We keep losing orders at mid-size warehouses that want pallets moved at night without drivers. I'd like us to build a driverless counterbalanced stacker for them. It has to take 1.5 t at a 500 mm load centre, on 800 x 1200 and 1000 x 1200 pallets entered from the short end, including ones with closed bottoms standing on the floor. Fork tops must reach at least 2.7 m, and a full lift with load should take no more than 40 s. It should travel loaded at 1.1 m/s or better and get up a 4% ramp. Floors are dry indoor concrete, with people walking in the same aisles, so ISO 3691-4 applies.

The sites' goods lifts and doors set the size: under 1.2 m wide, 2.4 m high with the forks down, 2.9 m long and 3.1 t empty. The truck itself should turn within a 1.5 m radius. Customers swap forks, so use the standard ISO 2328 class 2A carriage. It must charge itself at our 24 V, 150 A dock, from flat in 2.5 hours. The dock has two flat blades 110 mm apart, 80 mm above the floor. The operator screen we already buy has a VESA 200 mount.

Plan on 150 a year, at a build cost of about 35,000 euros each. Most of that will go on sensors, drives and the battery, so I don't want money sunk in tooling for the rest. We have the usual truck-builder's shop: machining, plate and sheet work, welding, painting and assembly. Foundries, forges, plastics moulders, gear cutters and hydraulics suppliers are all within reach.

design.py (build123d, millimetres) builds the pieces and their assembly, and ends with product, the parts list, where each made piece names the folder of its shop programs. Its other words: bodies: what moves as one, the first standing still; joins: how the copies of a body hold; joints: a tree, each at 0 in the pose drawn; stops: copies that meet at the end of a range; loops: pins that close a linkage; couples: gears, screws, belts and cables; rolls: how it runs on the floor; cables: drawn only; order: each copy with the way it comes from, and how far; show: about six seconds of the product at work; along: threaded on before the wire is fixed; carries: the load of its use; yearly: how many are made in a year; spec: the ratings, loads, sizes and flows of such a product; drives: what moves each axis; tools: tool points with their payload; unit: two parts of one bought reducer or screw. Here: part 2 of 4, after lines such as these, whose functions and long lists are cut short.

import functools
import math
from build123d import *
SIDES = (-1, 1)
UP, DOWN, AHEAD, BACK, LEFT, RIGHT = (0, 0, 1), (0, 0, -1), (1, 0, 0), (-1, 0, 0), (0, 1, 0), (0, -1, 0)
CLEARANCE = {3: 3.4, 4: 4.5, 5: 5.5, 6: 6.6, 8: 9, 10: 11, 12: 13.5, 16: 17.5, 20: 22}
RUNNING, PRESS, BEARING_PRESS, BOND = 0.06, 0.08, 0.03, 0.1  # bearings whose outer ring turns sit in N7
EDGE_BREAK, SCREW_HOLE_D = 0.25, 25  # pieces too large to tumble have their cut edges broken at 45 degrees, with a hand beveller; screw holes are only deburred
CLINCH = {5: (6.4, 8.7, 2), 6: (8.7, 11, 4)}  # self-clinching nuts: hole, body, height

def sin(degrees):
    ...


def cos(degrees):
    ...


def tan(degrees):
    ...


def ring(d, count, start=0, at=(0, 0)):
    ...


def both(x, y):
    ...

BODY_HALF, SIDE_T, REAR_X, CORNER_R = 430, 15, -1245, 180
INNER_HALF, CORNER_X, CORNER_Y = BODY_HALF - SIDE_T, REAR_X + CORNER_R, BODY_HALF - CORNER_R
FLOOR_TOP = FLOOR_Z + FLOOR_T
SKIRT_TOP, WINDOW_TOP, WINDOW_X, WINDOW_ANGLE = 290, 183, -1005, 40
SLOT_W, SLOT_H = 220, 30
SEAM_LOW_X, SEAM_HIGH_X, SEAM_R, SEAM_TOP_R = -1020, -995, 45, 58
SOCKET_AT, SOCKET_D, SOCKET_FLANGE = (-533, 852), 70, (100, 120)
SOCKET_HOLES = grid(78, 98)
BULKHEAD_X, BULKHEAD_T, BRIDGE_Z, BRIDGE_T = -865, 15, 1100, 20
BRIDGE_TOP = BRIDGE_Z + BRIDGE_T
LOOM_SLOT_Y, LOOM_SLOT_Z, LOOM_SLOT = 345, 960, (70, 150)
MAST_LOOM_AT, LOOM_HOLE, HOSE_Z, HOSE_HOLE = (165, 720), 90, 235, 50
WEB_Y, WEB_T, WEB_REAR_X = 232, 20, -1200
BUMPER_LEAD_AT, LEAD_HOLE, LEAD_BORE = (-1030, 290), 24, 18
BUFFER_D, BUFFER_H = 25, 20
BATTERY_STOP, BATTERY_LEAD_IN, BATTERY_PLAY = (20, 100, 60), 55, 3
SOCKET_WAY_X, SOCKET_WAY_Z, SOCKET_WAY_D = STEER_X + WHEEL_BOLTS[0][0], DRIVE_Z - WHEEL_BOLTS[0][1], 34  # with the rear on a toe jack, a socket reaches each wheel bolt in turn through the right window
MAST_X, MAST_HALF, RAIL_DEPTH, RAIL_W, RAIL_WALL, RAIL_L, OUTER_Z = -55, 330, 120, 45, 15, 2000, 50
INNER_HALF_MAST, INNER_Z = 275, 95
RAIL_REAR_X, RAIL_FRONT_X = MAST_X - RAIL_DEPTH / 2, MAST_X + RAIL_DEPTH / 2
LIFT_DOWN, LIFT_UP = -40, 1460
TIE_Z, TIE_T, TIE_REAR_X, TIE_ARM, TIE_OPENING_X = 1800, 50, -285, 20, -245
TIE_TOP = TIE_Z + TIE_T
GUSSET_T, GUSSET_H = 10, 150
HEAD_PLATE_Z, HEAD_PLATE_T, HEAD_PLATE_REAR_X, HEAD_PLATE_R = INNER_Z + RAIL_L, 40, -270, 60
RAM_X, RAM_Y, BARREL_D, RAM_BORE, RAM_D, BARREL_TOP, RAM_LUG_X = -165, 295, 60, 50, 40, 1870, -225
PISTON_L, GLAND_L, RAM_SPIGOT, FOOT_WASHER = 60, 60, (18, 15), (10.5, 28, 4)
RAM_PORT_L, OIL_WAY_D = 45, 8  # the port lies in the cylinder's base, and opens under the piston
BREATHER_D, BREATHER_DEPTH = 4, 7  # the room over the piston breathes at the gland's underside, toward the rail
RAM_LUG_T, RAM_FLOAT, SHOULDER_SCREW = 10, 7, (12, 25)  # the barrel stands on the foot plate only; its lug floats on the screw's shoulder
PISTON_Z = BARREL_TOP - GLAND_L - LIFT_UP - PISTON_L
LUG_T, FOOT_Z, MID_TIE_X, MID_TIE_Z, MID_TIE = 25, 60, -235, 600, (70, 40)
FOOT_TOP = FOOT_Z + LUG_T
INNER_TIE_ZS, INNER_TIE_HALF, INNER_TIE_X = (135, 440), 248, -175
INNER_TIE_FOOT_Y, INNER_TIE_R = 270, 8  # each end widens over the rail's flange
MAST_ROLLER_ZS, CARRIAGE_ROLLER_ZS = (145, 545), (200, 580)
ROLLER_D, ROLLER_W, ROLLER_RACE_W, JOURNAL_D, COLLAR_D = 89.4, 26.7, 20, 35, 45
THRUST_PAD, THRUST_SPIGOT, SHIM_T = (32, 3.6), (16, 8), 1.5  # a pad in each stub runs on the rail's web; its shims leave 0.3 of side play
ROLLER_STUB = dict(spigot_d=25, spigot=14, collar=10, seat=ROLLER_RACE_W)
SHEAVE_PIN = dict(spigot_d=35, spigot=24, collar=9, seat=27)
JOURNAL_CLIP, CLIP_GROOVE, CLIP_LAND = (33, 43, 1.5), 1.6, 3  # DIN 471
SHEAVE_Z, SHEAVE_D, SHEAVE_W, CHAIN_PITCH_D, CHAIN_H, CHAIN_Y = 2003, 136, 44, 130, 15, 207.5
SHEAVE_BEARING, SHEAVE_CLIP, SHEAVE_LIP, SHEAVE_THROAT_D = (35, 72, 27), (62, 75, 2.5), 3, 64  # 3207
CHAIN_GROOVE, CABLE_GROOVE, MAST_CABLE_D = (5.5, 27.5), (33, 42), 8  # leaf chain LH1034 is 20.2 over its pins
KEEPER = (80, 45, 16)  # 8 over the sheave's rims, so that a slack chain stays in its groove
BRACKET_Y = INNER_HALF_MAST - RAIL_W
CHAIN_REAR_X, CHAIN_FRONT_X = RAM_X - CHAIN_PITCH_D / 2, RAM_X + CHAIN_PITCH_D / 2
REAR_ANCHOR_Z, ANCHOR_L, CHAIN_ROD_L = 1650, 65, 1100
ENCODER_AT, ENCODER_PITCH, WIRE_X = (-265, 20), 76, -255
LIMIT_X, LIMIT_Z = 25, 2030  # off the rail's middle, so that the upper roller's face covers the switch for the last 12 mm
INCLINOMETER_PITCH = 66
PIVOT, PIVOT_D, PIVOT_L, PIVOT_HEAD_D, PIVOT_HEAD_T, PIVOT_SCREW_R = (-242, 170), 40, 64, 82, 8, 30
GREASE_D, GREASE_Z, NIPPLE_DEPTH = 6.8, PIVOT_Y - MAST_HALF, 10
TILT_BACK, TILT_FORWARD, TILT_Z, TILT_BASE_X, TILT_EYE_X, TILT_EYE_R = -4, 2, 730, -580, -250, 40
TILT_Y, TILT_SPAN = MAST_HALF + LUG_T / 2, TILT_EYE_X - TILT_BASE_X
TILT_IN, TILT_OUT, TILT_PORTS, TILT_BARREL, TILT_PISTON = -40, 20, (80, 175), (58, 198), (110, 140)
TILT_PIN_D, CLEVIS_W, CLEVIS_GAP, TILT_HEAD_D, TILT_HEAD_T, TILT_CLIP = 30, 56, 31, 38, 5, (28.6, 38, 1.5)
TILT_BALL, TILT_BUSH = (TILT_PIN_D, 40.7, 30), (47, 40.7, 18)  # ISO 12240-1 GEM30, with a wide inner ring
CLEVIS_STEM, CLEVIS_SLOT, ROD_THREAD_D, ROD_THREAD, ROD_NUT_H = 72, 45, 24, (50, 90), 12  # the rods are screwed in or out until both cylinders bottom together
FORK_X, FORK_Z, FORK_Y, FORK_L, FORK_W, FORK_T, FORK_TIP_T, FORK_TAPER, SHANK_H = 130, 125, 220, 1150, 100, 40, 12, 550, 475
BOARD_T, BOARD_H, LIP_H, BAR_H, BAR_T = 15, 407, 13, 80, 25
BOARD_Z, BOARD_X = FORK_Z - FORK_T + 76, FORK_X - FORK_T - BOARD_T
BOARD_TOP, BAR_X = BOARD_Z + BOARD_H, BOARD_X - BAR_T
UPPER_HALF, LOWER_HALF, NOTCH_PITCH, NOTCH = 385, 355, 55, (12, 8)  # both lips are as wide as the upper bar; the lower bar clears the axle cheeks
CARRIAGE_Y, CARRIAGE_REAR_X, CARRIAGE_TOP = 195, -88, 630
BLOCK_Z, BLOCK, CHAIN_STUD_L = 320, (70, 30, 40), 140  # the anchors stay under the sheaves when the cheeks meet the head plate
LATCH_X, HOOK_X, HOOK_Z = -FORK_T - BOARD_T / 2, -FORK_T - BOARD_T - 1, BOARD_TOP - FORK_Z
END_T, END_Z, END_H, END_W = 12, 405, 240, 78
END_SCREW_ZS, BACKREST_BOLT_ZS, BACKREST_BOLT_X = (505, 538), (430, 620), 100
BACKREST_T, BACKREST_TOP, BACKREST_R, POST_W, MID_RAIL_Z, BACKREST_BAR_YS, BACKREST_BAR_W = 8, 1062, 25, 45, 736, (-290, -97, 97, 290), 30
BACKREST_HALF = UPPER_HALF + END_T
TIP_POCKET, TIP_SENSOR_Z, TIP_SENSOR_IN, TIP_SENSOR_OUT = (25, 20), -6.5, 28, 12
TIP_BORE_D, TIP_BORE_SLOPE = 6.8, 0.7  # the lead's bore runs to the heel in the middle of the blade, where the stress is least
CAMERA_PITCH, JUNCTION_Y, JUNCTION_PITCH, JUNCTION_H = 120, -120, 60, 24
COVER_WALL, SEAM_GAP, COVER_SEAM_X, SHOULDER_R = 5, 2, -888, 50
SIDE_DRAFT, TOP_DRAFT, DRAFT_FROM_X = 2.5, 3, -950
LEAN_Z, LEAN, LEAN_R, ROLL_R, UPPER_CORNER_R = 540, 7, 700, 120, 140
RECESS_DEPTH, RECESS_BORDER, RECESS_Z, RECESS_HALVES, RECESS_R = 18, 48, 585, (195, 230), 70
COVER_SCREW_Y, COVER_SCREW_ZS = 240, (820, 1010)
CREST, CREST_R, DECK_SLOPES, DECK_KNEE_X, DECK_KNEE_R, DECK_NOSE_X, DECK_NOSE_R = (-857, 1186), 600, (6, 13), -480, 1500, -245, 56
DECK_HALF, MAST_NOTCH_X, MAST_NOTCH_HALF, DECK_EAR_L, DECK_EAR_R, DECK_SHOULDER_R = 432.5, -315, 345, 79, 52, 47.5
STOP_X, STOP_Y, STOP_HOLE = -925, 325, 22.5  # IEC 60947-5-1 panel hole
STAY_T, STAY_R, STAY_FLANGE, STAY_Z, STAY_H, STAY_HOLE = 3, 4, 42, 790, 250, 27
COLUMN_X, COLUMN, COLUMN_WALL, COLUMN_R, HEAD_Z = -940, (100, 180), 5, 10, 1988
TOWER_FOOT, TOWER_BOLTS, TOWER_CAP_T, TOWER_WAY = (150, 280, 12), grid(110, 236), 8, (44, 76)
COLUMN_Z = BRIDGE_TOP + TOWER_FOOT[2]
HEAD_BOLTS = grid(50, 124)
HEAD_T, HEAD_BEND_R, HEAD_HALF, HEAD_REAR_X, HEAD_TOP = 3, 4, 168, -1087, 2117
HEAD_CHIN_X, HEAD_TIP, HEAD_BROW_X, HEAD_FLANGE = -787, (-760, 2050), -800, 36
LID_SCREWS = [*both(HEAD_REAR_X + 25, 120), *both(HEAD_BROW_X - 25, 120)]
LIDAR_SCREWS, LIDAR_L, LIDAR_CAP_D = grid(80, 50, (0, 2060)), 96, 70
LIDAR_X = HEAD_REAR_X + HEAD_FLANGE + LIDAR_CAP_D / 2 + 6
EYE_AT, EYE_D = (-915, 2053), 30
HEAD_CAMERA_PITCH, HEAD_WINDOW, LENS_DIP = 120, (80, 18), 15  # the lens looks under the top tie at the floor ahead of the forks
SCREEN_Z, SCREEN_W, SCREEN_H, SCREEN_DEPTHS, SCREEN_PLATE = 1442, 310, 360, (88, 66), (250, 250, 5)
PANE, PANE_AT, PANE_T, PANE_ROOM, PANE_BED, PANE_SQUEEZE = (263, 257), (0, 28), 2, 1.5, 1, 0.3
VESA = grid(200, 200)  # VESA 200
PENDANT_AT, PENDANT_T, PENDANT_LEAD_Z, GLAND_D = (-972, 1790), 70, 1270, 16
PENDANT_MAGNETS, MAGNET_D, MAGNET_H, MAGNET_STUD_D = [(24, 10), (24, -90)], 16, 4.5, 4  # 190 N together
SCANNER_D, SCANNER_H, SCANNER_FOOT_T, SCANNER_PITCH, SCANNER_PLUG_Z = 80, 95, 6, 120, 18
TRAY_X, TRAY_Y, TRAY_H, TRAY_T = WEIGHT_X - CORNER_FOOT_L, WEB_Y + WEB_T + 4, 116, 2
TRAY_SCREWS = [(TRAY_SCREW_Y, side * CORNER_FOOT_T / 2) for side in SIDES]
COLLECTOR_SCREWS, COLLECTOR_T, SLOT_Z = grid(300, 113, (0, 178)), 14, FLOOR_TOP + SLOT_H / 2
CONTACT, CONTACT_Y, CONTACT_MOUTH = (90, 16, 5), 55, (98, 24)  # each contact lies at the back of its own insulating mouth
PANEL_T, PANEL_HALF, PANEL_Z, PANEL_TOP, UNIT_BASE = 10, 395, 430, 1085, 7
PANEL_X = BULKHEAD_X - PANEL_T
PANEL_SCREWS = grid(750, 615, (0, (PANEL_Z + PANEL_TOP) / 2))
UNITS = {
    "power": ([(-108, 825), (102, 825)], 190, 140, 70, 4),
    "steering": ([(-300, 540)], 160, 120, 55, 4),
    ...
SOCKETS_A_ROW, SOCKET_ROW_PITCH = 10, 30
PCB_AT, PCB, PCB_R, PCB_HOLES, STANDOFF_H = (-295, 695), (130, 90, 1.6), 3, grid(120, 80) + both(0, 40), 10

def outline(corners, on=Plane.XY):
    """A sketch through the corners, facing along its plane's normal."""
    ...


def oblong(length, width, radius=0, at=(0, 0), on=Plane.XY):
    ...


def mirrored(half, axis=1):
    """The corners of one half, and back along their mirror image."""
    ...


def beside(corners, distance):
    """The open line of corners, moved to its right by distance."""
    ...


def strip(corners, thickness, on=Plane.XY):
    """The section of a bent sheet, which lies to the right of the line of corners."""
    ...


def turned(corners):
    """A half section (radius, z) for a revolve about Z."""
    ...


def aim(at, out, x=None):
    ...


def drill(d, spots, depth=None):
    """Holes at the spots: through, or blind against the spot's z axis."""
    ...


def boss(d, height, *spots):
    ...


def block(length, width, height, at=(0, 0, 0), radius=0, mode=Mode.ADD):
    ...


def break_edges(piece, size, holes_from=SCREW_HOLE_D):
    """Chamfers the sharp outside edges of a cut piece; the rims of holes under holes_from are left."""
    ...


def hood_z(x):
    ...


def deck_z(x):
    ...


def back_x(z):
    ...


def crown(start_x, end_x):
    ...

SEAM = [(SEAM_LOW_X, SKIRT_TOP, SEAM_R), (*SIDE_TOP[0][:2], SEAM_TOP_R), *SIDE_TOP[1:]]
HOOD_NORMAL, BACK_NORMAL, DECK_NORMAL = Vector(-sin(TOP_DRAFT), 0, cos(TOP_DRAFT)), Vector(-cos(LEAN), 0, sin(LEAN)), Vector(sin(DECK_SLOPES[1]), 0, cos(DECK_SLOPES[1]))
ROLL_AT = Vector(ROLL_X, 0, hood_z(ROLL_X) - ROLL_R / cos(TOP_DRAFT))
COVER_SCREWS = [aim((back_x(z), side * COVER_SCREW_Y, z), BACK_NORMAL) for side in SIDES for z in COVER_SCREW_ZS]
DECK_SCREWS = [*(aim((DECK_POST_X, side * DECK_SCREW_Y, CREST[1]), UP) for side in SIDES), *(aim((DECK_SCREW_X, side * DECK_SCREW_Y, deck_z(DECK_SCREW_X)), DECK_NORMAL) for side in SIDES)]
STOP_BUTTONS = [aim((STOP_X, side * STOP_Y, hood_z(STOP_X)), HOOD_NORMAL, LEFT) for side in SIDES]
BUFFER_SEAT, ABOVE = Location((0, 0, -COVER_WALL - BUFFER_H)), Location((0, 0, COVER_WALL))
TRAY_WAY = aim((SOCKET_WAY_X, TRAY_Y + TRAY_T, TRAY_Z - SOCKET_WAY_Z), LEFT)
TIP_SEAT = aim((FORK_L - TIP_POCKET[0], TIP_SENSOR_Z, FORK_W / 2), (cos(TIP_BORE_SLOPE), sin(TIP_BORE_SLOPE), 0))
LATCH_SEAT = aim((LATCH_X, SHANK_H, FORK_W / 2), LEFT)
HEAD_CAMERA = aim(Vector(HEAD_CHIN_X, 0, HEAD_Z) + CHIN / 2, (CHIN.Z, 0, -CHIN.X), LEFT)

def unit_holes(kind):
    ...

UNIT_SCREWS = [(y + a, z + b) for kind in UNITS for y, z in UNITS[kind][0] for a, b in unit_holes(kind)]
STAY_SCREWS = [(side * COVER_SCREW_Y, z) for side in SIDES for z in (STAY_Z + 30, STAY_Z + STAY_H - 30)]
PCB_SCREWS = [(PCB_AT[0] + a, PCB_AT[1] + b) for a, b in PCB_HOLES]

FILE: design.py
def make_battery_stop():
    thickness, width, height = BATTERY_STOP
    with BuildPart() as stop:
        extrude(outline([(0, 0), (thickness, 0), (thickness, height), (0, height - thickness * tan(BATTERY_LEAD_IN))], Plane.XZ), amount=width / 2, both=True)
    return stop.part


# Mast
def channel():
    return outline(mirrored([(RAIL_DEPTH / 2, 0), (RAIL_DEPTH / 2, RAIL_W), (RAIL_DEPTH / 2 - RAIL_WALL, RAIL_W), (RAIL_DEPTH / 2 - RAIL_WALL, RAIL_WALL)], 0))


def make_outer_rail():
    with BuildPart() as rail:
        extrude(channel(), amount=RAIL_L)
        chamfer(rail.edges().filter_by(Plane.XY), EDGE_BREAK)
        drill(12, [aim((LIMIT_X, 0, LIMIT_Z - OUTER_Z), RIGHT)], RAIL_WALL)
    return rail.part


def make_inner_rail():
    with BuildPart() as rail:
        extrude(channel(), amount=RAIL_L)
        chamfer(rail.edges().filter_by(Plane.XY), EDGE_BREAK)
        drill(ROLLER_STUB["spigot_d"], [aim((0, 0, z - INNER_Z), RIGHT) for z in MAST_ROLLER_ZS], RAIL_WALL)
    return rail.part


def make_top_tie(edge_break=EDGE_BREAK):
    arm, cradle = MAST_HALF + TIE_ARM, RAM_X - BARREL_D / 2 - 5
    with BuildPart() as tie:
        extrude(outline(mirrored([(TIE_REAR_X, 270, 30), (-215, arm, 30), (RAIL_FRONT_X + 5, arm, 6), (RAIL_FRONT_X + 5, MAST_HALF), (cradle, MAST_HALF, RAM_X - cradle),
                                  (cradle, 262, 10), (TIE_OPENING_X, 232, 15)])), amount=TIE_T)
        drill(10, [(x, y, TIE_T) for x, y in both(RAM_LUG_X, RAM_Y)], 25)
        drill(5, [(ENCODER_AT[0], ENCODER_AT[1] + side * ENCODER_PITCH / 2, TIE_T) for side in SIDES], 15)
        break_edges(tie, edge_break)
    return tie.part


def make_gusset():
    with BuildPart() as gusset:
        extrude(outline([(-215, 0), (-70, 0), (-70, GUSSET_H, 5), (-148, GUSSET_H, 15)]), amount=GUSSET_T)
    return gusset.part


def make_middle_tie():
    with BuildPart() as tie:
        block(MID_TIE[0], 2 * MAST_HALF, MID_TIE[1])
        drill(CLEARANCE[16], both(CHAIN_REAR_X - MID_TIE_X, CHAIN_Y))
        drill(5, [(0, side * INCLINOMETER_PITCH / 2, MID_TIE[1]) for side in SIDES], 15)
    return tie.part


def make_tilt_bracket():
    rear = TILT_EYE_X - TILT_EYE_R
    with BuildPart() as bracket:
        extrude(outline([(-40, MID_TIE_Z - 12, 10), (-40, TILT_Z + TILT_EYE_R, 10), (rear, TILT_Z + TILT_EYE_R, TILT_EYE_R), (rear, MID_TIE_Z - 12, 10)]), amount=LUG_T)
        drill(TILT_BUSH[0] - BEARING_PRESS, [(TILT_EYE_X, TILT_Z)])
    return bracket.part


def make_foot_lug():
    with BuildPart() as lug:
        extrude(outline([(-45, FOOT_Z - 8, 10), (-45, PIVOT[1] + 60, 10), (PIVOT[0] - 50, PIVOT[1] + 60, 50), (PIVOT[0] - 50, FOOT_Z - 8, 10)]), amount=LUG_T)
        drill(PIVOT_D, [PIVOT])
        drill(8, ring(2 * PIVOT_SCREW_R, 2, 90, PIVOT))
    return lug.part


def make_foot_plate(edge_break=EDGE_BREAK):
    with BuildPart() as plate:
        extrude(outline(mirrored([(RAIL_REAR_X - 5, MAST_HALF), (-280, MAST_HALF)])), amount=LUG_T)
        drill(RAM_SPIGOT[0] + 0.5, both(RAM_X, RAM_Y))
        break_edges(plate, edge_break)
    return plate.part


def make_head_plate(edge_break=EDGE_BREAK):
    with BuildPart() as plate:
        extrude(outline(mirrored([(HEAD_PLATE_REAR_X, MAST_HALF, HEAD_PLATE_R), (RAIL_FRONT_X, MAST_HALF, 8), (RAIL_FRONT_X, 185, 8), (RAM_X, 150, 30)])), amount=HEAD_PLATE_T)
        drill(CLEARANCE[16], both(RAM_X, RAM_Y))
        drill(6, [aim((WIRE_X, ENCODER_AT[1], 0), DOWN)], 18)
        break_edges(plate, edge_break)
    return plate.part


def make_sheave_bracket():
    low = SHEAVE_Z - 50
    with BuildPart() as bracket:
        extrude(outline([(RAIL_REAR_X, HEAD_PLATE_Z), (RAM_X - 50, HEAD_PLATE_Z), (RAM_X - 50, low, 45), (RAIL_REAR_X, low)]), amount=LUG_T)
        drill(SHEAVE_PIN["spigot_d"] + 0.2, [(RAM_X, SHEAVE_Z)])
    return bracket.part


def make_chain_keeper():
    with BuildPart() as keeper:
        block(*KEEPER)
    return keeper.part


def make_inner_tie(edge_break=EDGE_BREAK):
    with BuildPart() as tie:
        extrude(outline(mirrored([(INNER_TIE_X, INNER_TIE_HALF, 10), (RAIL_REAR_X, INNER_TIE_FOOT_Y), (RAIL_REAR_X, BRACKET_Y + 1), (RAIL_REAR_X - 15, BRACKET_Y + 1, INNER_TIE_R)])), amount=LUG_T)
        break_edges(tie, edge_break)
    return tie.part


def make_journal(spigot_d, spigot, collar, seat, socket=None):
    """A stub that is welded in, with a bearing seat and a circlip groove; socket: a hole in its end."""
    root, journal, groove, clip_z = (spigot_d - 0.1) / 2, JOURNAL_D / 2, JOURNAL_CLIP[0] / 2, collar + seat
    end = clip_z + CLIP_GROOVE + CLIP_LAND
    with BuildPart() as stub:
        revolve(turned([(0, -spigot), (root - 1, -spigot), (root, 1 - spigot), (root, 0), (COLLAR_D / 2, 0), (COLLAR_D / 2, collar), (journal, collar), (journal, clip_z),
                        (groove, clip_z), (groove, clip_z + CLIP_GROOVE), (journal, clip_z + CLIP_GROOVE), (journal, end - 0.8), (journal - 0.8, end), (0, end)]), Axis.Z)
        if socket:
            drill(socket[0], [(0, 0, end)], socket[1])
    return stub.part


def make_roller_stub():
    return make_journal(**ROLLER_STUB, socket=THRUST_SPIGOT)


def make_thrust_pad():
    rim, spigot = THRUST_PAD[0] / 2, (THRUST_SPIGOT[0] + PRESS) / 2
    with BuildPart() as pad:
        revolve(turned([(0, -THRUST_SPIGOT[1]), (spigot - 0.8, -THRUST_SPIGOT[1]), (spigot, 0.8 - THRUST_SPIGOT[1]), (spigot, 0), (rim, 0),
                        (rim, THRUST_PAD[1] - 1), (rim - 1, THRUST_PAD[1]), (0, THRUST_PAD[1])]), Axis.Z)
    return pad.part


def make_sheave_pin():
    return make_journal(**SHEAVE_PIN)


def make_roller_tyre():
    with BuildPart() as roller:
        revolve(turned([(26.15, 0), (ROLLER_D / 2, 0, 2), (ROLLER_D / 2, ROLLER_W, 3), (26.15, ROLLER_W)]), Axis.Z)
    return roller.part


def make_sheave():
    rim, tread, cable, bore, groove = SHEAVE_D / 2, (CHAIN_PITCH_D - CHAIN_H) / 2, (CHAIN_PITCH_D - MAST_CABLE_D) / 2, (SHEAVE_BEARING[1] - BEARING_PRESS) / 2, SHEAVE_CLIP[1] / 2
    clip_z = SHEAVE_LIP + SHEAVE_BEARING[2]
    with BuildPart() as sheave:
        revolve(turned([(SHEAVE_THROAT_D / 2, 0), (rim, 0), (rim, CHAIN_GROOVE[0]), (tread, CHAIN_GROOVE[0]), (tread, CHAIN_GROOVE[1]), (rim, CHAIN_GROOVE[1]),
                        (rim, CABLE_GROOVE[0]), (cable, CABLE_GROOVE[0]), (cable, CABLE_GROOVE[1]), (rim, CABLE_GROOVE[1]), (rim, SHEAVE_W), (bore + 1, SHEAVE_W), (bore, SHEAVE_W - 1),
                        (bore, clip_z + 2.65), (groove, clip_z + 2.65), (groove, clip_z), (bore, clip_z), (bore, SHEAVE_LIP), (SHEAVE_THROAT_D / 2, SHEAVE_LIP)]), Axis.Z)
    return sheave.part


def make_pivot_pin():
    shank, way, tip = (PIVOT_D - RUNNING) / 2, GREASE_D / 2, GREASE_Z + 5
    with BuildPart() as pin:
        revolve(turned([(way, -PIVOT_HEAD_T), (PIVOT_HEAD_D / 2, -PIVOT_HEAD_T), (PIVOT_HEAD_D / 2, 0), (shank, 0), (shank, PIVOT_L - 2), (shank - 1, PIVOT_L), (0, PIVOT_L),
                        (0, tip), (way, tip - way / tan(59))]), Axis.Z)
        drill(8, [aim((0, 0, -PIVOT_HEAD_T), DOWN)], NIPPLE_DEPTH)
        drill(4, [aim((PIVOT_D / 2, 0, GREASE_Z), AHEAD)], PIVOT_D / 2)
        drill(CLEARANCE[8], ring(2 * PIVOT_SCREW_R, 2))
    return pin.part


def make_grease_nipple():
    with BuildPart() as nipple:
        revolve(turned([(0, -5.5), (4, -5.5), (4, 0), (2.4, 0), (2.4, 5.5), (3.25, 7), (2, 9.5), (0, 9.5)]), Axis.Z)
        extrude(hexagon(9), amount=3)
    return nipple.part


def make_tilt_pin():
    shank, groove, clip_z = (TILT_PIN_D - RUNNING) / 2, TILT_CLIP[0] / 2, CLEVIS_W + 0.2
    end = clip_z + CLIP_GROOVE + CLIP_LAND
    with BuildPart() as pin:
        revolve(turned([(0, -TILT_HEAD_T), (TILT_HEAD_D / 2, -TILT_HEAD_T), (TILT_HEAD_D / 2, 0), (shank, 0), (shank, clip_z), (groove, clip_z), (groove, clip_z + CLIP_GROOVE),
                        (shank, clip_z + CLIP_GROOVE), (shank, end - 0.8), (shank - 0.8, end), (0, end)]), Axis.Z)
    return pin.part


def make_lift_barrel():
    lug_z = TIE_TOP + RAM_FLOAT
    with BuildPart() as barrel:
        boss(BARREL_D, BARREL_TOP - FOOT_TOP, (0, 0, FOOT_TOP))
        boss(*RAM_SPIGOT, (0, 0, FOOT_TOP - RAM_SPIGOT[1]))
        extrude(oblong(RAM_X - RAM_LUG_X + 16, 34, 10, ((RAM_LUG_X - RAM_X - 16) / 2, 0), Plane.XY.offset(lug_z)), amount=RAM_LUG_T)
        boss(22, RAM_PORT_L, aim((0, 0, HOSE_Z), BACK))
        drill(RAM_BORE, [(0, 0, BARREL_TOP - GLAND_L)], LIFT_UP - LIFT_DOWN + PISTON_L)
        drill(OIL_WAY_D, [aim((-RAM_PORT_L, 0, HOSE_Z), BACK)], RAM_PORT_L)
        drill(OIL_WAY_D, [(0, 0, PISTON_Z + LIFT_DOWN)], PISTON_Z + LIFT_DOWN - HOSE_Z + OIL_WAY_D)
        drill(RAM_D + 0.1, [(0, 0, BARREL_TOP)], GLAND_L)
        drill(BREATHER_D, [aim((BARREL_D / 2, 0, BARREL_TOP - GLAND_L), AHEAD)], BREATHER_DEPTH)
        drill(SHOULDER_SCREW[0] + 0.5, [(RAM_LUG_X - RAM_X, 0, lug_z + RAM_LUG_T)], RAM_LUG_T)
        drill(10, [aim((0, 0, FOOT_TOP - RAM_SPIGOT[1]), DOWN)], 24)
    return barrel.part


def make_lift_rod():
    with BuildPart() as rod:
        boss(RAM_D, HEAD_PLATE_Z - PISTON_Z, (0, 0, PISTON_Z))
        boss(RAM_BORE - 0.1, PISTON_L, (0, 0, PISTON_Z))
        drill(16, [(0, 0, HEAD_PLATE_Z)], 36)
    return rod.part


def clevis(stem):
    """A fork round the origin, whose stem ends at X = stem; the pin lies along Z."""
    extrude(outline(mirrored([(stem, 30), (-math.copysign(30, stem), 30, 29)]), Plane.XY.offset(-CLEVIS_W / 2)), amount=CLEVIS_W)
    block(2 * CLEVIS_SLOT, 70, CLEVIS_GAP, (0, 0, -CLEVIS_GAP / 2), mode=Mode.SUBTRACT)
    drill(TILT_PIN_D, [(0, 0)])


def make_tilt_barrel():
    base, gland = TILT_BARREL
    with BuildPart() as barrel:
        clevis(base)
        boss(73, gland - base, aim((base, 0, 0), AHEAD))
        boss(20, 50, *[aim((x, 0, 0), LEFT) for x in TILT_PORTS])
        drill(63, [aim((TILT_PISTON[1] + TILT_OUT, 0, 0), AHEAD)], TILT_PISTON[1] - TILT_PISTON[0] + TILT_OUT - TILT_IN)
        drill(32.1, [aim((gland, 0, 0), AHEAD)], 60)
    return barrel.part


def make_tilt_rod():
    piston = aim((TILT_PISTON[0] - TILT_SPAN, 0, 0), AHEAD)
    with BuildPart() as rod:
        boss(62.9, TILT_PISTON[1] - TILT_PISTON[0], piston)
        boss(32, TILT_SPAN - TILT_PISTON[0] - ROD_THREAD[1], piston)
        boss(ROD_THREAD_D, TILT_SPAN - TILT_PISTON[0] - ROD_THREAD[0], piston)
    return rod.part


def make_tilt_clevis():
    with BuildPart() as fork:
        clevis(-CLEVIS_STEM)
        drill(ROD_THREAD_D, [aim((-CLEVIS_STEM, 0, 0), BACK)], CLEVIS_STEM - CLEVIS_SLOT)
    return fork.part


def make_chain_anchor():
    with BuildPart() as anchor:
        block(24, 24, ANCHOR_L, radius=3)
        drill(16, [aim((0, 0, 0), DOWN)], 32)
        for side in SIDES:
            block(30, 5.1, 24, (0, side * 4.9, ANCHOR_L - 24), mode=Mode.SUBTRACT)
        boss(6, 26, aim((0, -13, ANCHOR_L - 9), LEFT))
    return anchor.part


def make_height_encoder():
    with BuildPart() as encoder:
        block(36, ENCODER_PITCH + 18, 5, radius=4)
        extrude(outline([(-28, 5), (28, 5), (28, 80, 18), (-28, 80, 18)], Plane.XZ), amount=27, both=True)
        boss(10, 14, (WIRE_X - ENCODER_AT[0], 0, 80))
        drill(CLEARANCE[5], both(0, ENCODER_PITCH / 2))
    return encoder.part


def make_wire_eye():
    with BuildPart() as eye:
        boss(6, 12, (0, 0, -12))
        boss(12, 20)
        drill(5, [aim((6, 0, 13), AHEAD)], 12)
    return eye.part


def make_sensor(length, width, height, pitch, screw, ear=5):
    """A sensor's case between two ears."""
    with BuildPart() as sensor:
        block(length, pitch + 3 * screw, ear, radius=3)
        block(length, width, height, radius=3)
        drill(CLEARANCE[screw], both(0, pitch / 2))
    return sensor.part


# Carriage
def make_fork_board(edge_break=EDGE_BREAK):
    upper, lower = BOARD_TOP - BAR_H, BOARD_Z + BAR_H
    with BuildPart() as board:
        extrude(outline(mirrored([(UPPER_HALF, BOARD_Z), (UPPER_HALF, lower), (FORK_Y + 30, lower, 15), (FORK_Y + 30, upper, 15), (UPPER_HALF, upper), (UPPER_HALF, BOARD_TOP)], 0)), amount=BOARD_T)
        block(2 * (FORK_Y - 70), upper - lower, BOARD_T, (0, (upper + lower) / 2, 0), 15, Mode.SUBTRACT)
        for y in range(-6 * NOTCH_PITCH, 7 * NOTCH_PITCH, NOTCH_PITCH):
            block(NOTCH[0], 2 * NOTCH[1], BOARD_T, (y, BOARD_TOP, 0), 2, Mode.SUBTRACT)
        break_edges(board, edge_break)
    return board.part


def make_upper_bar():
    with BuildPart() as bar:
        block(BAR_T, 2 * UPPER_HALF, BAR_H - LIP_H)
        drill(10, [aim((0, side * UPPER_HALF, z - BOARD_TOP + BAR_H), (0, side, 0)) for side in SIDES for z in END_SCREW_ZS], 28)
    return bar.part


def make_lower_bar():
    with BuildPart() as bar:
        block(BAR_T, 2 * LOWER_HALF, BAR_H - LIP_H)
        drill(6, [(0, y + side * pitch / 2, BAR_H - LIP_H) for y, pitch in ((0, CAMERA_PITCH), (JUNCTION_Y, JUNCTION_PITCH)) for side in SIDES], 18)
    return bar.part


def make_carriage_cheek(edge_break=EDGE_BREAK):
    low, high = CARRIAGE_ROLLER_ZS
    with BuildPart() as cheek:
        extrude(outline([(BAR_X, low - 38), (BAR_X, BOARD_TOP), (BAR_X - 50, CARRIAGE_TOP, 20), (CARRIAGE_REAR_X, CARRIAGE_TOP, 25), (CARRIAGE_REAR_X, high - 35, 20), (MAST_X, high - 80, 20),
                         (MAST_X, low + 80, 20), (CARRIAGE_REAR_X, low + 35, 20), (CARRIAGE_REAR_X, low - 38, 25)]), amount=LUG_T)
        drill(ROLLER_STUB["spigot_d"], [(MAST_X, z) for z in CARRIAGE_ROLLER_ZS])
        break_edges(cheek, edge_break)
    return cheek.part


def make_anchor_block():
    with BuildPart() as anchor:
        block(*BLOCK, (-BLOCK[0] / 2, 0, 0))
        drill(CLEARANCE[16], [(CHAIN_FRONT_X - MAST_X, 0)])
    return anchor.part


def make_fork():
    top, bottom, lip, back = HOOK_Z, BOARD_Z - FORK_Z - 3, HOOK_X, -FORK_T - 36
    with BuildPart() as fork:
        extrude(outline([(0, 0, 18), (FORK_L, 0, 5), (FORK_L, -FORK_TIP_T, 5), (FORK_L - FORK_TAPER, -FORK_T, 300), (-FORK_T, -FORK_T, 45), (-FORK_T, 10, 3),
                         (back, 10, 6), (back, bottom + LIP_H, 3), (lip - 4, bottom + LIP_H, 3), (lip, bottom, 2), (-FORK_T, bottom, 2), (-FORK_T, top), (lip, top),
                         (lip - 4, top - 11, 3), (back, top - 11, 3), (back, SHANK_H, 10), (0, SHANK_H, 10)]), amount=FORK_W)
        drill(12, [LATCH_SEAT], SHANK_H - HOOK_Z + 5)
        extrude(oblong(2 * TIP_POCKET[0], TIP_POCKET[1], 3, (FORK_L, FORK_W / 2), Plane.XZ), amount=FORK_T, both=True, mode=Mode.SUBTRACT)
        drill(8, [TIP_SEAT * Location((0, 0, 1))], TIP_SENSOR_IN + 5)
        drill(TIP_BORE_D, [TIP_SEAT], FORK_L + FORK_T)
    return fork.part


def make_fork_latch():
    with BuildPart() as latch:
        revolve(turned([(0, -38), (4, -38), (4, -30), (6, -30), (6, 0), (9, 0), (9, 10), (4, 10), (4, 20), (12, 24), (12, 42, 4), (0, 42)]), Axis.Z)
    return latch.part


def end_plate(side):
    with BuildPart() as plate:
        block(END_W, END_H, END_T, (side * (BAR_X - 3 + END_W / 2), END_Z + END_H / 2, 0), 8)
        drill(12, [(side * BACKREST_BOLT_X, z) for z in BACKREST_BOLT_ZS])
        with Locations(*[(side * (BAR_X + BAR_T / 2), z, END_T) for z in END_SCREW_ZS]):
            CounterSinkHole(CLEARANCE[10] / 2, 11.2, counter_sink_angle=90)
    return plate.part


def make_right_end_plate():
    return end_plate(1)


def make_left_end_plate():
    return end_plate(-1)


def make_backrest_frame(edge_break=EDGE_BREAK):
    half, rear = BACKREST_HALF + BACKREST_T, BAR_X - 3
    with BuildPart() as frame:
        extrude(strip(mirrored([(-half, END_Z), (-half, BACKREST_TOP, BACKREST_R + BACKREST_T)], 0), BACKREST_T, Plane.YZ.offset(rear)), amount=FORK_X - rear)
        extrude(outline([(rear, END_Z + END_H), (FORK_X - POST_W, END_Z + END_H + 70), (FORK_X - POST_W, BACKREST_TOP), (rear, BACKREST_TOP)], Plane.XZ), amount=half, both=True, mode=Mode.SUBTRACT)
        drill(CLEARANCE[12], [aim((BACKREST_BOLT_X, 0, z), LEFT) for z in BACKREST_BOLT_ZS])
        break_edges(frame, edge_break)
    return frame.part


def make_backrest_rail():
    with BuildPart() as rail:
        block(POST_W - 5, 2 * BACKREST_HALF, BACKREST_T)
    return rail.part


def make_backrest_bar():
    with BuildPart() as bar:
        block(BACKREST_BAR_W, BACKREST_T, BACKREST_TOP - MID_RAIL_Z - 2 * BACKREST_T)
    return bar.part


def make_tip_sensor():
    with BuildPart() as sensor:
        boss(8, TIP_SENSOR_IN + TIP_SENSOR_OUT, (0, 0, -TIP_SENSOR_IN))
        for side in SIDES:
            block(2, 8, TIP_SENSOR_OUT / 2, (side * 4.5, 0, TIP_SENSOR_OUT / 2), mode=Mode.SUBTRACT)
    return sensor.part


# Tower
def make_column():
    with BuildPart() as column:
        block(*COLUMN, HEAD_Z - TOWER_CAP_T - COLUMN_Z, radius=COLUMN_R)
        block(COLUMN[0] - 2 * COLUMN_WALL, COLUMN[1] - 2 * COLUMN_WALL, HEAD_Z, radius=COLUMN_R - COLUMN_WALL, mode=Mode.SUBTRACT)
        drill(LEAD_HOLE, [aim((-COLUMN[0] / 2, 0, SCREEN_Z - COLUMN_Z), BACK)], COLUMN_WALL)
        drill(GLAND_D, [aim((0, COLUMN[1] / 2, PENDANT_LEAD_Z - COLUMN_Z), LEFT)], COLUMN_WALL)
    return column.part


def make_tower_foot():
    with BuildPart() as foot:
        block(*TOWER_FOOT, radius=10)
        block(*TOWER_WAY, TOWER_FOOT[2], radius=15, mode=Mode.SUBTRACT)
        drill(CLEARANCE[12], TOWER_BOLTS)
    return foot.part


def make_tower_cap():
    with BuildPart() as cap:
        block(*COLUMN, TOWER_CAP_T, radius=COLUMN_R)
        block(*TOWER_WAY, TOWER_CAP_T, radius=15, mode=Mode.SUBTRACT)
        drill(8, HEAD_BOLTS)
    return cap.part


def make_screen_plate():
    with BuildPart() as plate:
        block(*SCREEN_PLATE, radius=12)
        drill(LEAD_HOLE + 12, [(0, 0)])
        drill(CLEARANCE[6], VESA)
    return plate.part


def make_head_shell(edge_break=EDGE_BREAK):
    top, bend = HEAD_TOP - HEAD_T, HEAD_BEND_R + HEAD_T
    with BuildPart() as shell:
        extrude(strip([(HEAD_BROW_X - HEAD_FLANGE, top), (HEAD_BROW_X, top, bend), (*HEAD_TIP, bend), (HEAD_CHIN_X, HEAD_Z, bend), (HEAD_REAR_X, HEAD_Z, bend),
                       (HEAD_REAR_X, top, bend), (HEAD_REAR_X + HEAD_FLANGE, top)], HEAD_T, Plane.XZ), amount=HEAD_HALF - bend - 0.5, both=True)
        block(*TOWER_WAY, HEAD_T, (COLUMN_X, 0, HEAD_Z), 15, Mode.SUBTRACT)
        drill(CLEARANCE[8], [(COLUMN_X + x, y, HEAD_Z + HEAD_T) for x, y in HEAD_BOLTS], HEAD_T)
        drill(CLINCH[5][0], [(x, y, top) for x, y in LID_SCREWS], HEAD_T)
        drill(CLEARANCE[5], [aim((HEAD_REAR_X, y, z), BACK) for y, z in LIDAR_SCREWS], HEAD_T)
        extrude(oblong(*HEAD_WINDOW, 5, on=Plane(HEAD_CAMERA)), amount=-HEAD_T, mode=Mode.SUBTRACT)
        drill(CLEARANCE[5], [HEAD_CAMERA * Location((side * HEAD_CAMERA_PITCH / 2, 0, 0)) for side in SIDES], HEAD_T)
        break_edges(shell, edge_break)
    return shell.part

def make_head_lid(edge_break=EDGE_BREAK):
    with BuildPart() as lid:
        extrude(strip(mirrored([(-HEAD_HALF, HEAD_Z), (-HEAD_HALF, HEAD_TOP, HEAD_BEND_R + HEAD_T)], 0), HEAD_T, Plane.YZ.offset(HEAD_REAR_X)), amount=HEAD_TIP[0] - HEAD_REAR_X)
        extrude(outline([(HEAD_REAR_X, HEAD_Z, 4), (HEAD_CHIN_X, HEAD_Z, 4), (*HEAD_TIP, 4), (HEAD_BROW_X + 4, HEAD_TOP - 10), (HEAD_BROW_X + 4, HEAD_TOP + 1), (HEAD_REAR_X, HEAD_TOP + 1)], Plane.XZ),
                amount=HEAD_HALF + 1, both=True, mode=Mode.INTERSECT)
        drill(LIDAR_CAP_D + 2, [(LIDAR_X, 0, HEAD_TOP)], HEAD_T)
        drill(CLEARANCE[5], [(x, y, HEAD_TOP) for x, y in LID_SCREWS], HEAD_T)
        drill(EYE_D + 0.5, [aim((EYE_AT[0], 0, EYE_AT[1]), LEFT)])
        break_edges(lid, edge_break)
    return lid.part


def make_navigation_scanner():
    rear = HEAD_REAR_X + HEAD_T
    with BuildPart() as scanner:
        block(LIDAR_L + 12, 96, 78, (rear + LIDAR_L / 2 + 6, 0, 2022), 4)
        boss(LIDAR_CAP_D, HEAD_TOP + 20 - 2100, (LIDAR_X, 0, 2100))
        drill(5, [aim((rear, y, z), BACK) for y, z in LIDAR_SCREWS], 12)
    return scanner.part


def make_head_camera():
    with BuildPart() as camera:
        block(HEAD_CAMERA_PITCH + 16, 30, 30, (0, 0, -30), 4)
        extrude(oblong(HEAD_WINDOW[0] - 4, HEAD_WINDOW[1] - 4, 4, on=Plane((0, 1, -2.5), AHEAD, (0, -sin(LENS_DIP), cos(LENS_DIP)))), amount=8, mode=Mode.SUBTRACT)
        drill(5, [(side * HEAD_CAMERA_PITCH / 2, 0, 0) for side in SIDES], 12)
    return camera.part


def make_side_sensor():
    with BuildPart() as sensor:
        boss(EYE_D + 6, 2)
        boss(EYE_D, 45, (0, 0, -45))
    return sensor.part


def make_screen():
    low, high = SCREEN_DEPTHS
    with BuildPart() as screen:
        extrude(outline([(-SCREEN_H / 2, 0), (SCREEN_H / 2, 0), (SCREEN_H / 2, high), (-SCREEN_H / 2, low)], Plane.YZ), amount=SCREEN_W / 2, both=True)
        fillet(screen.edges().filter_by(lambda edge: edge.center().Z > 1), 10)
        face = Plane((0, 0, (low + high) / 2), AHEAD, (0, low - high, SCREEN_H))
        extrude(oblong(*(size + 2 * PANE_ROOM for size in PANE), 4 + PANE_ROOM, PANE_AT, face), amount=-PANE_T - PANE_BED, mode=Mode.SUBTRACT)
        boss(18, 3, *[Location(face) * Location((x, 42 - SCREEN_H / 2, 0)) for x in (-90, -45, 0, 45, 90)])
        boss(24, 3, aim((SCREEN_W / 2, 70 - SCREEN_H / 2, 24), AHEAD))
        drill(6, [aim((x, y, 0), DOWN) for x, y in VESA], 14)
    return screen.part


def make_screen_glass():
    with BuildPart() as glass:
        extrude(oblong(*PANE, 4, PANE_AT), amount=-PANE_T)
    return glass.part


def make_screen_gasket():
    with BuildPart() as gasket:
        extrude(oblong(*(size + 2 * PANE_ROOM for size in PANE), 4 + PANE_ROOM, PANE_AT), amount=-PANE_T - PANE_BED)
        extrude(oblong(*(size - 2 * PANE_SQUEEZE for size in PANE), 4 - PANE_SQUEEZE, PANE_AT), amount=PANE_SQUEEZE - PANE_T, mode=Mode.SUBTRACT)
        extrude(oblong(*(size - 12 for size in PANE), 2, PANE_AT), amount=-PANE_T - PANE_BED, mode=Mode.SUBTRACT)
    return gasket.part


def make_pendant():
    with BuildPart() as pendant:
        extrude(outline([(-42, 32, 8), (25, 50, 8), (50, 0, 8), (45, -130, 8), (2, -130, 8), (-8, -42, 8), (-28, -45, 8)]), amount=PENDANT_T)
        fillet(pendant.edges().group_by(Axis.Z)[0], 7)
        boss(14, 18, aim((24, -130, PENDANT_T / 2), RIGHT))
        drill(MAGNET_D + 0.4, [(x, y, PENDANT_T) for x, y in PENDANT_MAGNETS], MAGNET_H)
        drill(MAGNET_STUD_D, [(x, y, PENDANT_T - MAGNET_H) for x, y in PENDANT_MAGNETS], 9)
    return pendant.part


def make_pot_magnet():
    with BuildPart() as magnet:
        boss(MAGNET_D, MAGNET_H)
        boss(MAGNET_STUD_D, 7, (0, 0, -7))
    return magnet.part


def make_grommet(bore, hole, wall):
    seat = hole / 2
    with BuildPart() as grommet:
        revolve(turned([(bore / 2, 2), (seat + 3, 2), (seat + 3, 0), (seat, 0), (seat, -wall), (seat + 1.5, -wall), (seat, -wall - 3), (bore / 2, -wall - 3)]), Axis.Z)
    return grommet.part


def make_slot_liner():
    length = PANEL_T + BULKHEAD_T
    with BuildPart() as liner:
        block(*LOOM_SLOT, length, (0, 0, -length), 20)
        block(LOOM_SLOT[0] + 6, LOOM_SLOT[1] + 6, 2, radius=23)
        block(LOOM_SLOT[0] + 3, LOOM_SLOT[1] + 3, 2, (0, 0, -length - 2), 21.5)
        block(LOOM_SLOT[0] - 4, LOOM_SLOT[1] - 4, length + 4, (0, 0, -length - 2), 18, Mode.SUBTRACT)
    return liner.part


def make_cable_gland():
    with BuildPart() as gland:
        revolve(turned([(0, -8), (GLAND_D / 2, -8), (GLAND_D / 2, 0), (7.6, 0), (7.6, 5.5), (10.6, 5.5), (10.6, 19), (7.6, 25), (0, 25)]), Axis.Z)
        extrude(hexagon(19), amount=3.5)
        drill(9, [(0, 0)])
    return gland.part


# Covers
def hood_section(on, rear, half, radius, front):
    """A section of the rear cover on a plane: it widens toward the front, for draft."""
    width = lambda x: half + (on.origin.X + x - DRAFT_FROM_X) * tan(SIDE_DRAFT)
    return outline(mirrored([(front - on.origin.X, width(front - on.origin.X)), (rear, width(rear), radius)]), on)


def recess(inset):
    """The sunk panel that runs up the rear cover's back and over its top."""
    slope = RECESS_BORDER / RECESS_DEPTH
    face = Plane(ROLL_AT + BACK_NORMAL * ROLL_R, RIGHT, BACK_NORMAL)
    length = (face.origin.Z - RECESS_Z) / cos(LEAN)

    def level(height):
        grow = inset * math.hypot(1, slope) + height * slope
        return outline(mirrored([(RECESS_HALVES[1] + grow, 0), (RECESS_HALVES[0] + grow, -length - grow, RECESS_R + grow)], 0), face.offset(height))

    with BuildPart() as panel:
        loft([level(-RECESS_DEPTH - inset), level(3)], ruled=True)
        revolve(panel.faces().filter_by(lambda f: f.normal_at().dot(face.y_dir) > 0.999)[0], Axis(ROLL_AT, LEFT), 90 - LEAN - TOP_DRAFT)
        extrude(panel.faces().sort_by(Axis.X)[-1], amount=300)
    return panel.part


@functools.cache
def hood(inset, front, foot):
    """The rear cover's outer body, or the room inside it."""
    half, roll, shoulder = BODY_HALF - inset, ROLL_R - inset, SHOULDER_R - inset
    knee_z, start, waist = LEAN_Z - LEAN_R * tan(LEAN / 2), LEAN + TOP_DRAFT, math.degrees(math.asin((ROLL_R - SHOULDER_R) / roll))
    level = lambda x, z: hood_section(Plane.XY.offset(z), x, half, CORNER_R - inset, front)
    raised = lambda height, drop: hood_section(Plane(ROLL_AT + HOOD_NORMAL * height, (cos(TOP_DRAFT), 0, sin(TOP_DRAFT)), HOOD_NORMAL),
                                               -math.sqrt(max(roll**2 - height**2, 0)), half - drop, UPPER_CORNER_R - inset - drop, front)
    knee = [level(REAR_X + LEAN_R - (LEAN_R - inset) * cos(a), knee_z + (LEAN_R - inset) * sin(a)) for a in (0, LEAN / 2, LEAN)]
    rolled = [raised(roll * sin(start + (waist - start) * k / 3), 0) for k in range(4)]
    with BuildPart() as body:
        loft([level(REAR_X + inset, foot), knee[0]], ruled=True)
        loft(knee)
        leaning = Solid.make_loft([knee[-1].outer_wire(), rolled[0].outer_wire()], ruled=True)
        add(Solid(Shell([Face(side.outer_wire()) if side.is_planar else side for side in leaning.faces()])).fix())
        loft(rolled)
        loft([raised(ROLL_R - SHOULDER_R + shoulder * sin(a), shoulder * (1 - cos(a))) for a in range(0, 91, 15)])
        add(recess(inset), mode=Mode.SUBTRACT)
    return body.part


COVER_EDGE = beside([(SEAM_LOW_X - SEAM_R - 30, SKIRT_TOP), *SEAM[:2], (COVER_SEAM_X + 10, hood_z(COVER_SEAM_X + 10) - SHOULDER_R / cos(TOP_DRAFT))], -SEAM_GAP)
COLUMN_NOTCH = mirrored([(COVER_SEAM_X + 20, COLUMN[1] / 2 + 3), (COLUMN_X - COLUMN[0] / 2 - 3, COLUMN[1] / 2 + 3, COLUMN_R + 3)])


def make_rear_cover():
    with BuildPart() as cover:
        add(hood(0, COVER_SEAM_X + 40, SKIRT_TOP - 10))
        add(hood(COVER_WALL, COVER_SEAM_X + 50, SKIRT_TOP - 20), mode=Mode.SUBTRACT)
        split(bisect_by=Plane.YZ.offset(COVER_SEAM_X), keep=Keep.BOTTOM)
        extrude(outline(COVER_EDGE + [(COVER_EDGE[-1][0], SKIRT_TOP - 40), (COVER_EDGE[0][0], SKIRT_TOP - 40)], Plane.XZ), amount=BODY_HALF + 20, both=True, mode=Mode.SUBTRACT)
        split(bisect_by=Plane.XY.offset(SKIRT_TOP + SEAM_GAP))
        extrude(outline(COLUMN_NOTCH, Plane.XY.offset(BRIDGE_TOP)), amount=100, mode=Mode.SUBTRACT)
        drill(CLEARANCE[6], [spot * ABOVE for spot in COVER_SCREWS], 3 * COVER_WALL)
        drill(STOP_HOLE, [spot * ABOVE for spot in STOP_BUTTONS], 3 * COVER_WALL)
    return cover.part


@functools.cache
def deck(inset):
    """The deck's outer body, or the room inside it: the crown with its shoulders, less the end of the sunk panel."""
    line = crown(COVER_SEAM_X - 60, DECK_NOSE_X)
    line = beside([*line[:-1], (*line[-1], DECK_NOSE_R), (DECK_NOSE_X + 10, 950)], inset)
    floor, slope = hood_z(COVER_SEAM_X) - RECESS_DEPTH, RECESS_BORDER / RECESS_DEPTH
    half = RECESS_HALVES[1] - RECESS_BORDER + inset * (math.hypot(1, slope) - slope)
    with BuildPart() as body:
        extrude(outline(line + [(line[0][0], line[-1][1])], Plane.XZ), amount=DECK_HALF - inset, both=True)
        fillet([e for e in body.edges() if abs(e.center().Y) > 1 and e.center().X > line[0][0] + 1 and e.center().Z > line[-1][1] + 1], DECK_SHOULDER_R - inset)
        extrude(outline(mirrored([(half, floor - inset), (half + 30 * slope, floor - inset + 30)], 0), Plane.YZ.offset(COVER_SEAM_X - 70)), amount=500, mode=Mode.SUBTRACT)
    return body.part


DECK_EDGE = beside(crown(COVER_SEAM_X - 80, DECK_NOSE_X + 60), SHOULDER_R - SEAM_GAP)
DECK_TRIM = Plane((MAST_NOTCH_X, 0, deck_z(MAST_NOTCH_X)), (cos(DECK_SLOPES[0]), 0, -sin(DECK_SLOPES[0])), (sin(DECK_SLOPES[0]), 0, cos(DECK_SLOPES[0])))
MAST_NOTCH = mirrored([(DECK_EAR_L + 20, MAST_NOTCH_HALF), (0, MAST_NOTCH_HALF, 15)])
DECK_EARS = {side: [(0, side * (DECK_HALF + 0.05)), (DECK_EAR_L, side * (DECK_HALF + 0.05), DECK_EAR_R), (DECK_EAR_L, side * (MAST_NOTCH_HALF - 10))] for side in SIDES}


def make_deck_cover():
    with BuildPart() as cover:
        add(deck(0))
        add(deck(COVER_WALL), mode=Mode.SUBTRACT)
        extrude(outline(DECK_EDGE + [(DECK_EDGE[-1][0], 900), (DECK_EDGE[0][0], 900)], Plane.XZ), amount=BODY_HALF + 20, both=True, mode=Mode.SUBTRACT)
        split(bisect_by=Plane.YZ.offset(COVER_SEAM_X + SEAM_GAP))
        extrude(outline(MAST_NOTCH, DECK_TRIM), amount=100, both=True, mode=Mode.SUBTRACT)
        for side, ear in DECK_EARS.items():
            scrap = [(DECK_EAR_L + 20, ear[-1][1]), (DECK_EAR_L + 20, side * (DECK_HALF + 20)), (0, side * (DECK_HALF + 20))]
            extrude(outline(ear + scrap, DECK_TRIM), amount=100, both=True, mode=Mode.SUBTRACT)
        drill(CLEARANCE[6], [spot * ABOVE for spot in DECK_SCREWS], 3 * COVER_WALL)
    return cover.part


def make_cover_stay():
    seat = Plane(Vector(back_x(STAY_Z + STAY_H / 2), 0, STAY_Z + STAY_H / 2) - BACK_NORMAL * (COVER_WALL + BUFFER_H), LEFT, (sin(LEAN), 0, cos(LEAN)))
    web, edge, bend = -STAY_HOLE, STAY_FLANGE - STAY_HOLE, STAY_R + STAY_T
    root = [seat.origin - BACK_NORMAL * bend + seat.z_dir * side * STAY_H / 2 for side in SIDES]
    with BuildPart() as stay:
        extrude(strip([(PANEL_X, edge), (PANEL_X, web, bend), (PANEL_X - bend, web)], STAY_T, Plane.XY.offset(STAY_Z)), amount=STAY_H)
        extrude(strip([(web, -bend), (web, 0, bend), (edge, 0)], STAY_T, seat), amount=STAY_H / 2, both=True)
        extrude(outline([(PANEL_X - bend, STAY_Z), (PANEL_X - bend, STAY_Z + STAY_H), (root[1].X, root[1].Z), (root[0].X, root[0].Z)], Plane.XZ.offset(STAY_HOLE)), amount=-STAY_T)
        extrude(oblong(210, STAY_H - 70, 30, (PANEL_X - 145, STAY_Z + STAY_H / 2), Plane.XZ.offset(STAY_HOLE)), amount=-STAY_T, mode=Mode.SUBTRACT)
        drill(CLEARANCE[6], [aim((PANEL_X, 0, z), AHEAD) for _, z in STAY_SCREWS[:2]], STAY_T)
        drill(CLINCH[6][0], [Location((0, COVER_SCREW_Y, 0)) * spot * BUFFER_SEAT for spot in COVER_SCREWS[:2]], STAY_T)
    return stay.part


def make_stop_button():
    with BuildPart() as button:
        revolve(turned([(0, -24), (11, -24), (11, 0), (15, 0), (15, 8), (10, 9), (10, 18), (19, 20), (19, 30, 5), (0, 32)]), Axis.Z)
    return button.part


def make_stop_contacts():
    with BuildPart() as contacts:
        block(34, 34, 42, (0, 0, -42), 4)
        drill(22, [(0, 0, 0)], 24)
    return contacts.part


# Scanners, charging and electrics
def make_scanner_tray():
    """The black lining of the left window; turned over, it is the right one's."""
    with BuildPart() as tray:
        extrude(strip([(TRAY_X, INNER_HALF - 4), (TRAY_X, TRAY_Y, 2 * TRAY_T), (WEB_REAR_X, TRAY_Y)], TRAY_T), amount=TRAY_H / 2, both=True)
        drill(CLEARANCE[6], [aim((TRAY_X, y, z), AHEAD) for y, z in TRAY_SCREWS], TRAY_T)
        drill(SOCKET_WAY_D, [TRAY_WAY], TRAY_T)
    return tray.part


def make_safety_scanner():
    rim = SCANNER_D / 2
    with BuildPart() as scanner:
        block(18, SCANNER_PITCH + 18, SCANNER_FOOT_T, radius=8)
        revolve(turned([(0, 0), (rim, 0), (rim, 52), (rim - 9, 52), (rim - 2, SCANNER_H - 8), (rim - 2, SCANNER_H, 4), (0, SCANNER_H)]), Axis.Z)
        boss(14, rim + 12, aim((0, 0, SCANNER_PLUG_Z), BACK))
        drill(CLEARANCE[6], both(0, SCANNER_PITCH / 2))
    return scanner.part


def make_charging_block():
    """Its nose lines the skirt's slot, so that a charger's blades meet no steel."""
    with BuildPart() as holder:
        extrude(outline(mirrored([(170, FLOOR_TOP + 1), (170, 255, 10)], 0)), amount=COLLECTOR_T)
        block(SLOT_W - 2, SLOT_H - 2, SIDE_T, (0, SLOT_Z, -SIDE_T), 2)
        for side in SIDES:
            extrude(oblong(*CONTACT_MOUTH, 5, (side * CONTACT_Y, SLOT_Z), Plane.XY.offset(-SIDE_T)), amount=SIDE_T, taper=10, mode=Mode.SUBTRACT)
            block(*CONTACT, (side * CONTACT_Y, SLOT_Z, 0), mode=Mode.SUBTRACT)
        drill(8, COLLECTOR_SCREWS)
    return holder.part


def make_charging_contact():
    with BuildPart() as contact:
        block(*CONTACT)
    return contact.part


def make_charging_socket():
    with BuildPart() as socket:
        block(*SOCKET_FLANGE, 4, radius=6)
        boss(SOCKET_D - 1, 45, (0, 0, -45))
        drill(CLEARANCE[5], SOCKET_HOLES)
    return socket.part


def make_socket_flap():
    with BuildPart() as flap:
        block(SOCKET_FLANGE[0] - 18, SOCKET_FLANGE[1] - 38, 5, radius=8)
    return flap.part


def make_fan():
    with BuildPart() as fan:
        block(*SOCKET_FLANGE, 4, radius=6)
        boss(SOCKET_D - 1, 40, (0, 0, -40))
        drill(SOCKET_D - 6, [(0, 0, 0)], 37)
        for y in range(-24, 25, 8):
            block(2 * math.sqrt(30**2 - y**2), 4, 50, (0, y, -42), mode=Mode.SUBTRACT)
        drill(CLEARANCE[5], SOCKET_HOLES)
    return fan.part


def make_controller_plate():
    with BuildPart() as plate:
        block(2 * PANEL_HALF, PANEL_TOP - PANEL_Z, PANEL_T, (0, (PANEL_Z + PANEL_TOP) / 2, 0), 10)
        for side in SIDES:
            block(*LOOM_SLOT, PANEL_T, (side * LOOM_SLOT_Y, LOOM_SLOT_Z, 0), 20, Mode.SUBTRACT)
        drill(CLEARANCE[8], PANEL_SCREWS)
        drill(6, UNIT_SCREWS + STAY_SCREWS)
        drill(3, PCB_SCREWS)
    return plate.part


def make_unit(kind, studs=0, sockets=0):
    """A bought unit on the controller plate: a base, a case, power studs along its top edge and keyed sockets along its lower one."""
    _, width, height, depth, _ = UNITS[kind]
    with BuildPart() as unit:
        block(width, height, UNIT_BASE, radius=4)
        block(width - 42, height - 4, depth, radius=5)
        for k in range(studs):
            boss(14, 14, (*stud_spot(kind, k, studs), depth))
        for k in range(sockets):
            block(12, 14, 10, (*socket_spot(kind, k, sockets), depth), 2)
        drill(CLEARANCE[6], unit_holes(kind))
    return unit.part


def stud_spot(kind, k, count):
    _, width, height, _, _ = UNITS[kind]
    return (width - 42) * ((k + 0.5) / count - 0.5), height / 2 - 18


def socket_spot(kind, k, count):
    return stud_spot(kind, k % SOCKETS_A_ROW, min(count, SOCKETS_A_ROW))[0], 16 - UNITS[kind][2] / 2 + SOCKET_ROW_PITCH * (k // SOCKETS_A_ROW)


def make_interface_board():
    with BuildPart() as board:
        block(*PCB, radius=PCB_R)
        drill(3.2, PCB_HOLES)
    return board.part


def make_standoff():
    with BuildPart() as standoff:
        extrude(outline(ring(6.35, 6)), amount=STANDOFF_H)
        boss(3, 6, (0, 0, -6))
        drill(3, [(0, 0, STANDOFF_H)], 7)
    return standoff.part


# Standard parts
CAP_HEADS = {4: (7, 3), 5: (8.5, 4), 6: (10, 5), 8: (13, 6), 10: (16, 8), 12: (18, 10)}
BUTTON_HEADS = {3: (5.7, 2), 5: (9.5, 3), 6: (10.5, 4), 8: (14, 5)}
HEX_HEADS = {12: (18, 7.5), 16: (24, 10)}


def hexagon(flats, z=0):
    return outline(ring(flats / cos(30), 6), Plane.XY.offset(z))


@functools.cache
def make_cap_screw(d, length):
    head, key = CAP_HEADS[d]
    with BuildPart() as screw:
        revolve(turned([(0, -length), (d / 2, -length), (d / 2, 0), (head / 2, 0), (head / 2, d), (0, d)]), Axis.Z)
        extrude(hexagon(key, d), amount=-0.55 * d, mode=Mode.SUBTRACT)
    return screw.part


@functools.cache
def make_button_screw(d, length):
    head, key = BUTTON_HEADS[d]
    with BuildPart() as screw:
        revolve(turned([(0, -length), (d / 2, -length), (d / 2, 0), (head / 2, 0), (head / 2, 0.15 * d), (0.42 * d, 0.55 * d), (0, 0.55 * d)]), Axis.Z)
        extrude(hexagon(key, 0.55 * d), amount=-0.35 * d, mode=Mode.SUBTRACT)
    return screw.part


def make_shoulder_screw(d, length):
    with BuildPart() as screw:
        revolve(turned([(0, -16), (5, -16), (5, 0), (d / 2, 0), (d / 2, length), (9, length), (9, length + 9), (0, length + 9)]), Axis.Z)
        extrude(hexagon(6, length + 9), amount=-5, mode=Mode.SUBTRACT)
    return screw.part


def make_countersunk_screw(d, length):
    with BuildPart() as screw:
        revolve(turned([(0, -length), (d / 2, -length), (d / 2, -0.62 * d), (1.12 * d, 0), (0, 0)]), Axis.Z)
        extrude(hexagon(0.6 * d), amount=-0.4 * d, mode=Mode.SUBTRACT)
    return screw.part


@functools.cache
def make_hex_bolt(d, length):
    with BuildPart() as bolt:
        extrude(hexagon(HEX_HEADS[d][0]), amount=HEX_HEADS[d][1])
        boss(d, length, (0, 0, -length))
    return bolt.part


@functools.cache
def make_nut(d, flats, height):
    with BuildPart() as nut:
        extrude(hexagon(flats), amount=height)
        drill(d, [(0, 0)])
    return nut.part


def make_clinch_nut(d):
    hole, body, height = CLINCH[d]
    with BuildPart() as nut:
        revolve(turned([(d / 2, -0.9), (hole / 2, -0.9), (hole / 2, 0), (body / 2, 0), (body / 2, height), (d / 2, height)]), Axis.Z)
    return nut.part


@functools.cache
def make_rod(d, length):
    with BuildPart() as rod:
        boss(d, length, (0, 0, -length))
    return rod.part


@functools.cache
def make_ring(inner, outer, height):
    with BuildPart() as washer:
        boss(outer, height)
        drill(inner, [(0, 0)])
    return washer.part


def make_race(seat, track, width):
    """A bearing's ring, chamfered on its seat."""
    edge = seat + math.copysign(1, track - seat)
    with BuildPart() as race:
        revolve(turned([(track, 0), (edge, 0), (seat, 1), (seat, width - 1), (edge, width), (track, width)]), Axis.Z)
    return race.part


def make_inner_ring(bore, outer, width):
    return make_race(bore / 2, bore / 2 + 0.16 * (outer - bore), width)


def make_outer_ring(bore, outer, width):
    return make_race(outer / 2, bore / 2 + 0.16 * (outer - bore) + 0.15, width)


def make_ball(bore, sphere, width):
    """The inner ring of a spherical plain bearing, about its centre."""
    with BuildPart() as ball:
        Sphere(sphere / 2)
        Cylinder(sphere, width, mode=Mode.INTERSECT)
        drill(bore, [(0, 0)])
    return ball.part


def make_ball_seat(outer, sphere, width):
    with BuildPart() as seat:
        Cylinder(outer / 2, width)
        chamfer(seat.edges().filter_by(GeomType.CIRCLE), 0.6)
        Sphere((sphere + RUNNING) / 2, mode=Mode.SUBTRACT)
    return seat.part


@functools.cache
def make_circlip(inner, outer, height):
    with BuildPart() as clip:
        revolve(turned([(inner / 2, 0), (outer / 2, 0), (outer / 2, height), (inner / 2, height)]), Axis.Z, 335)
    return clip.part
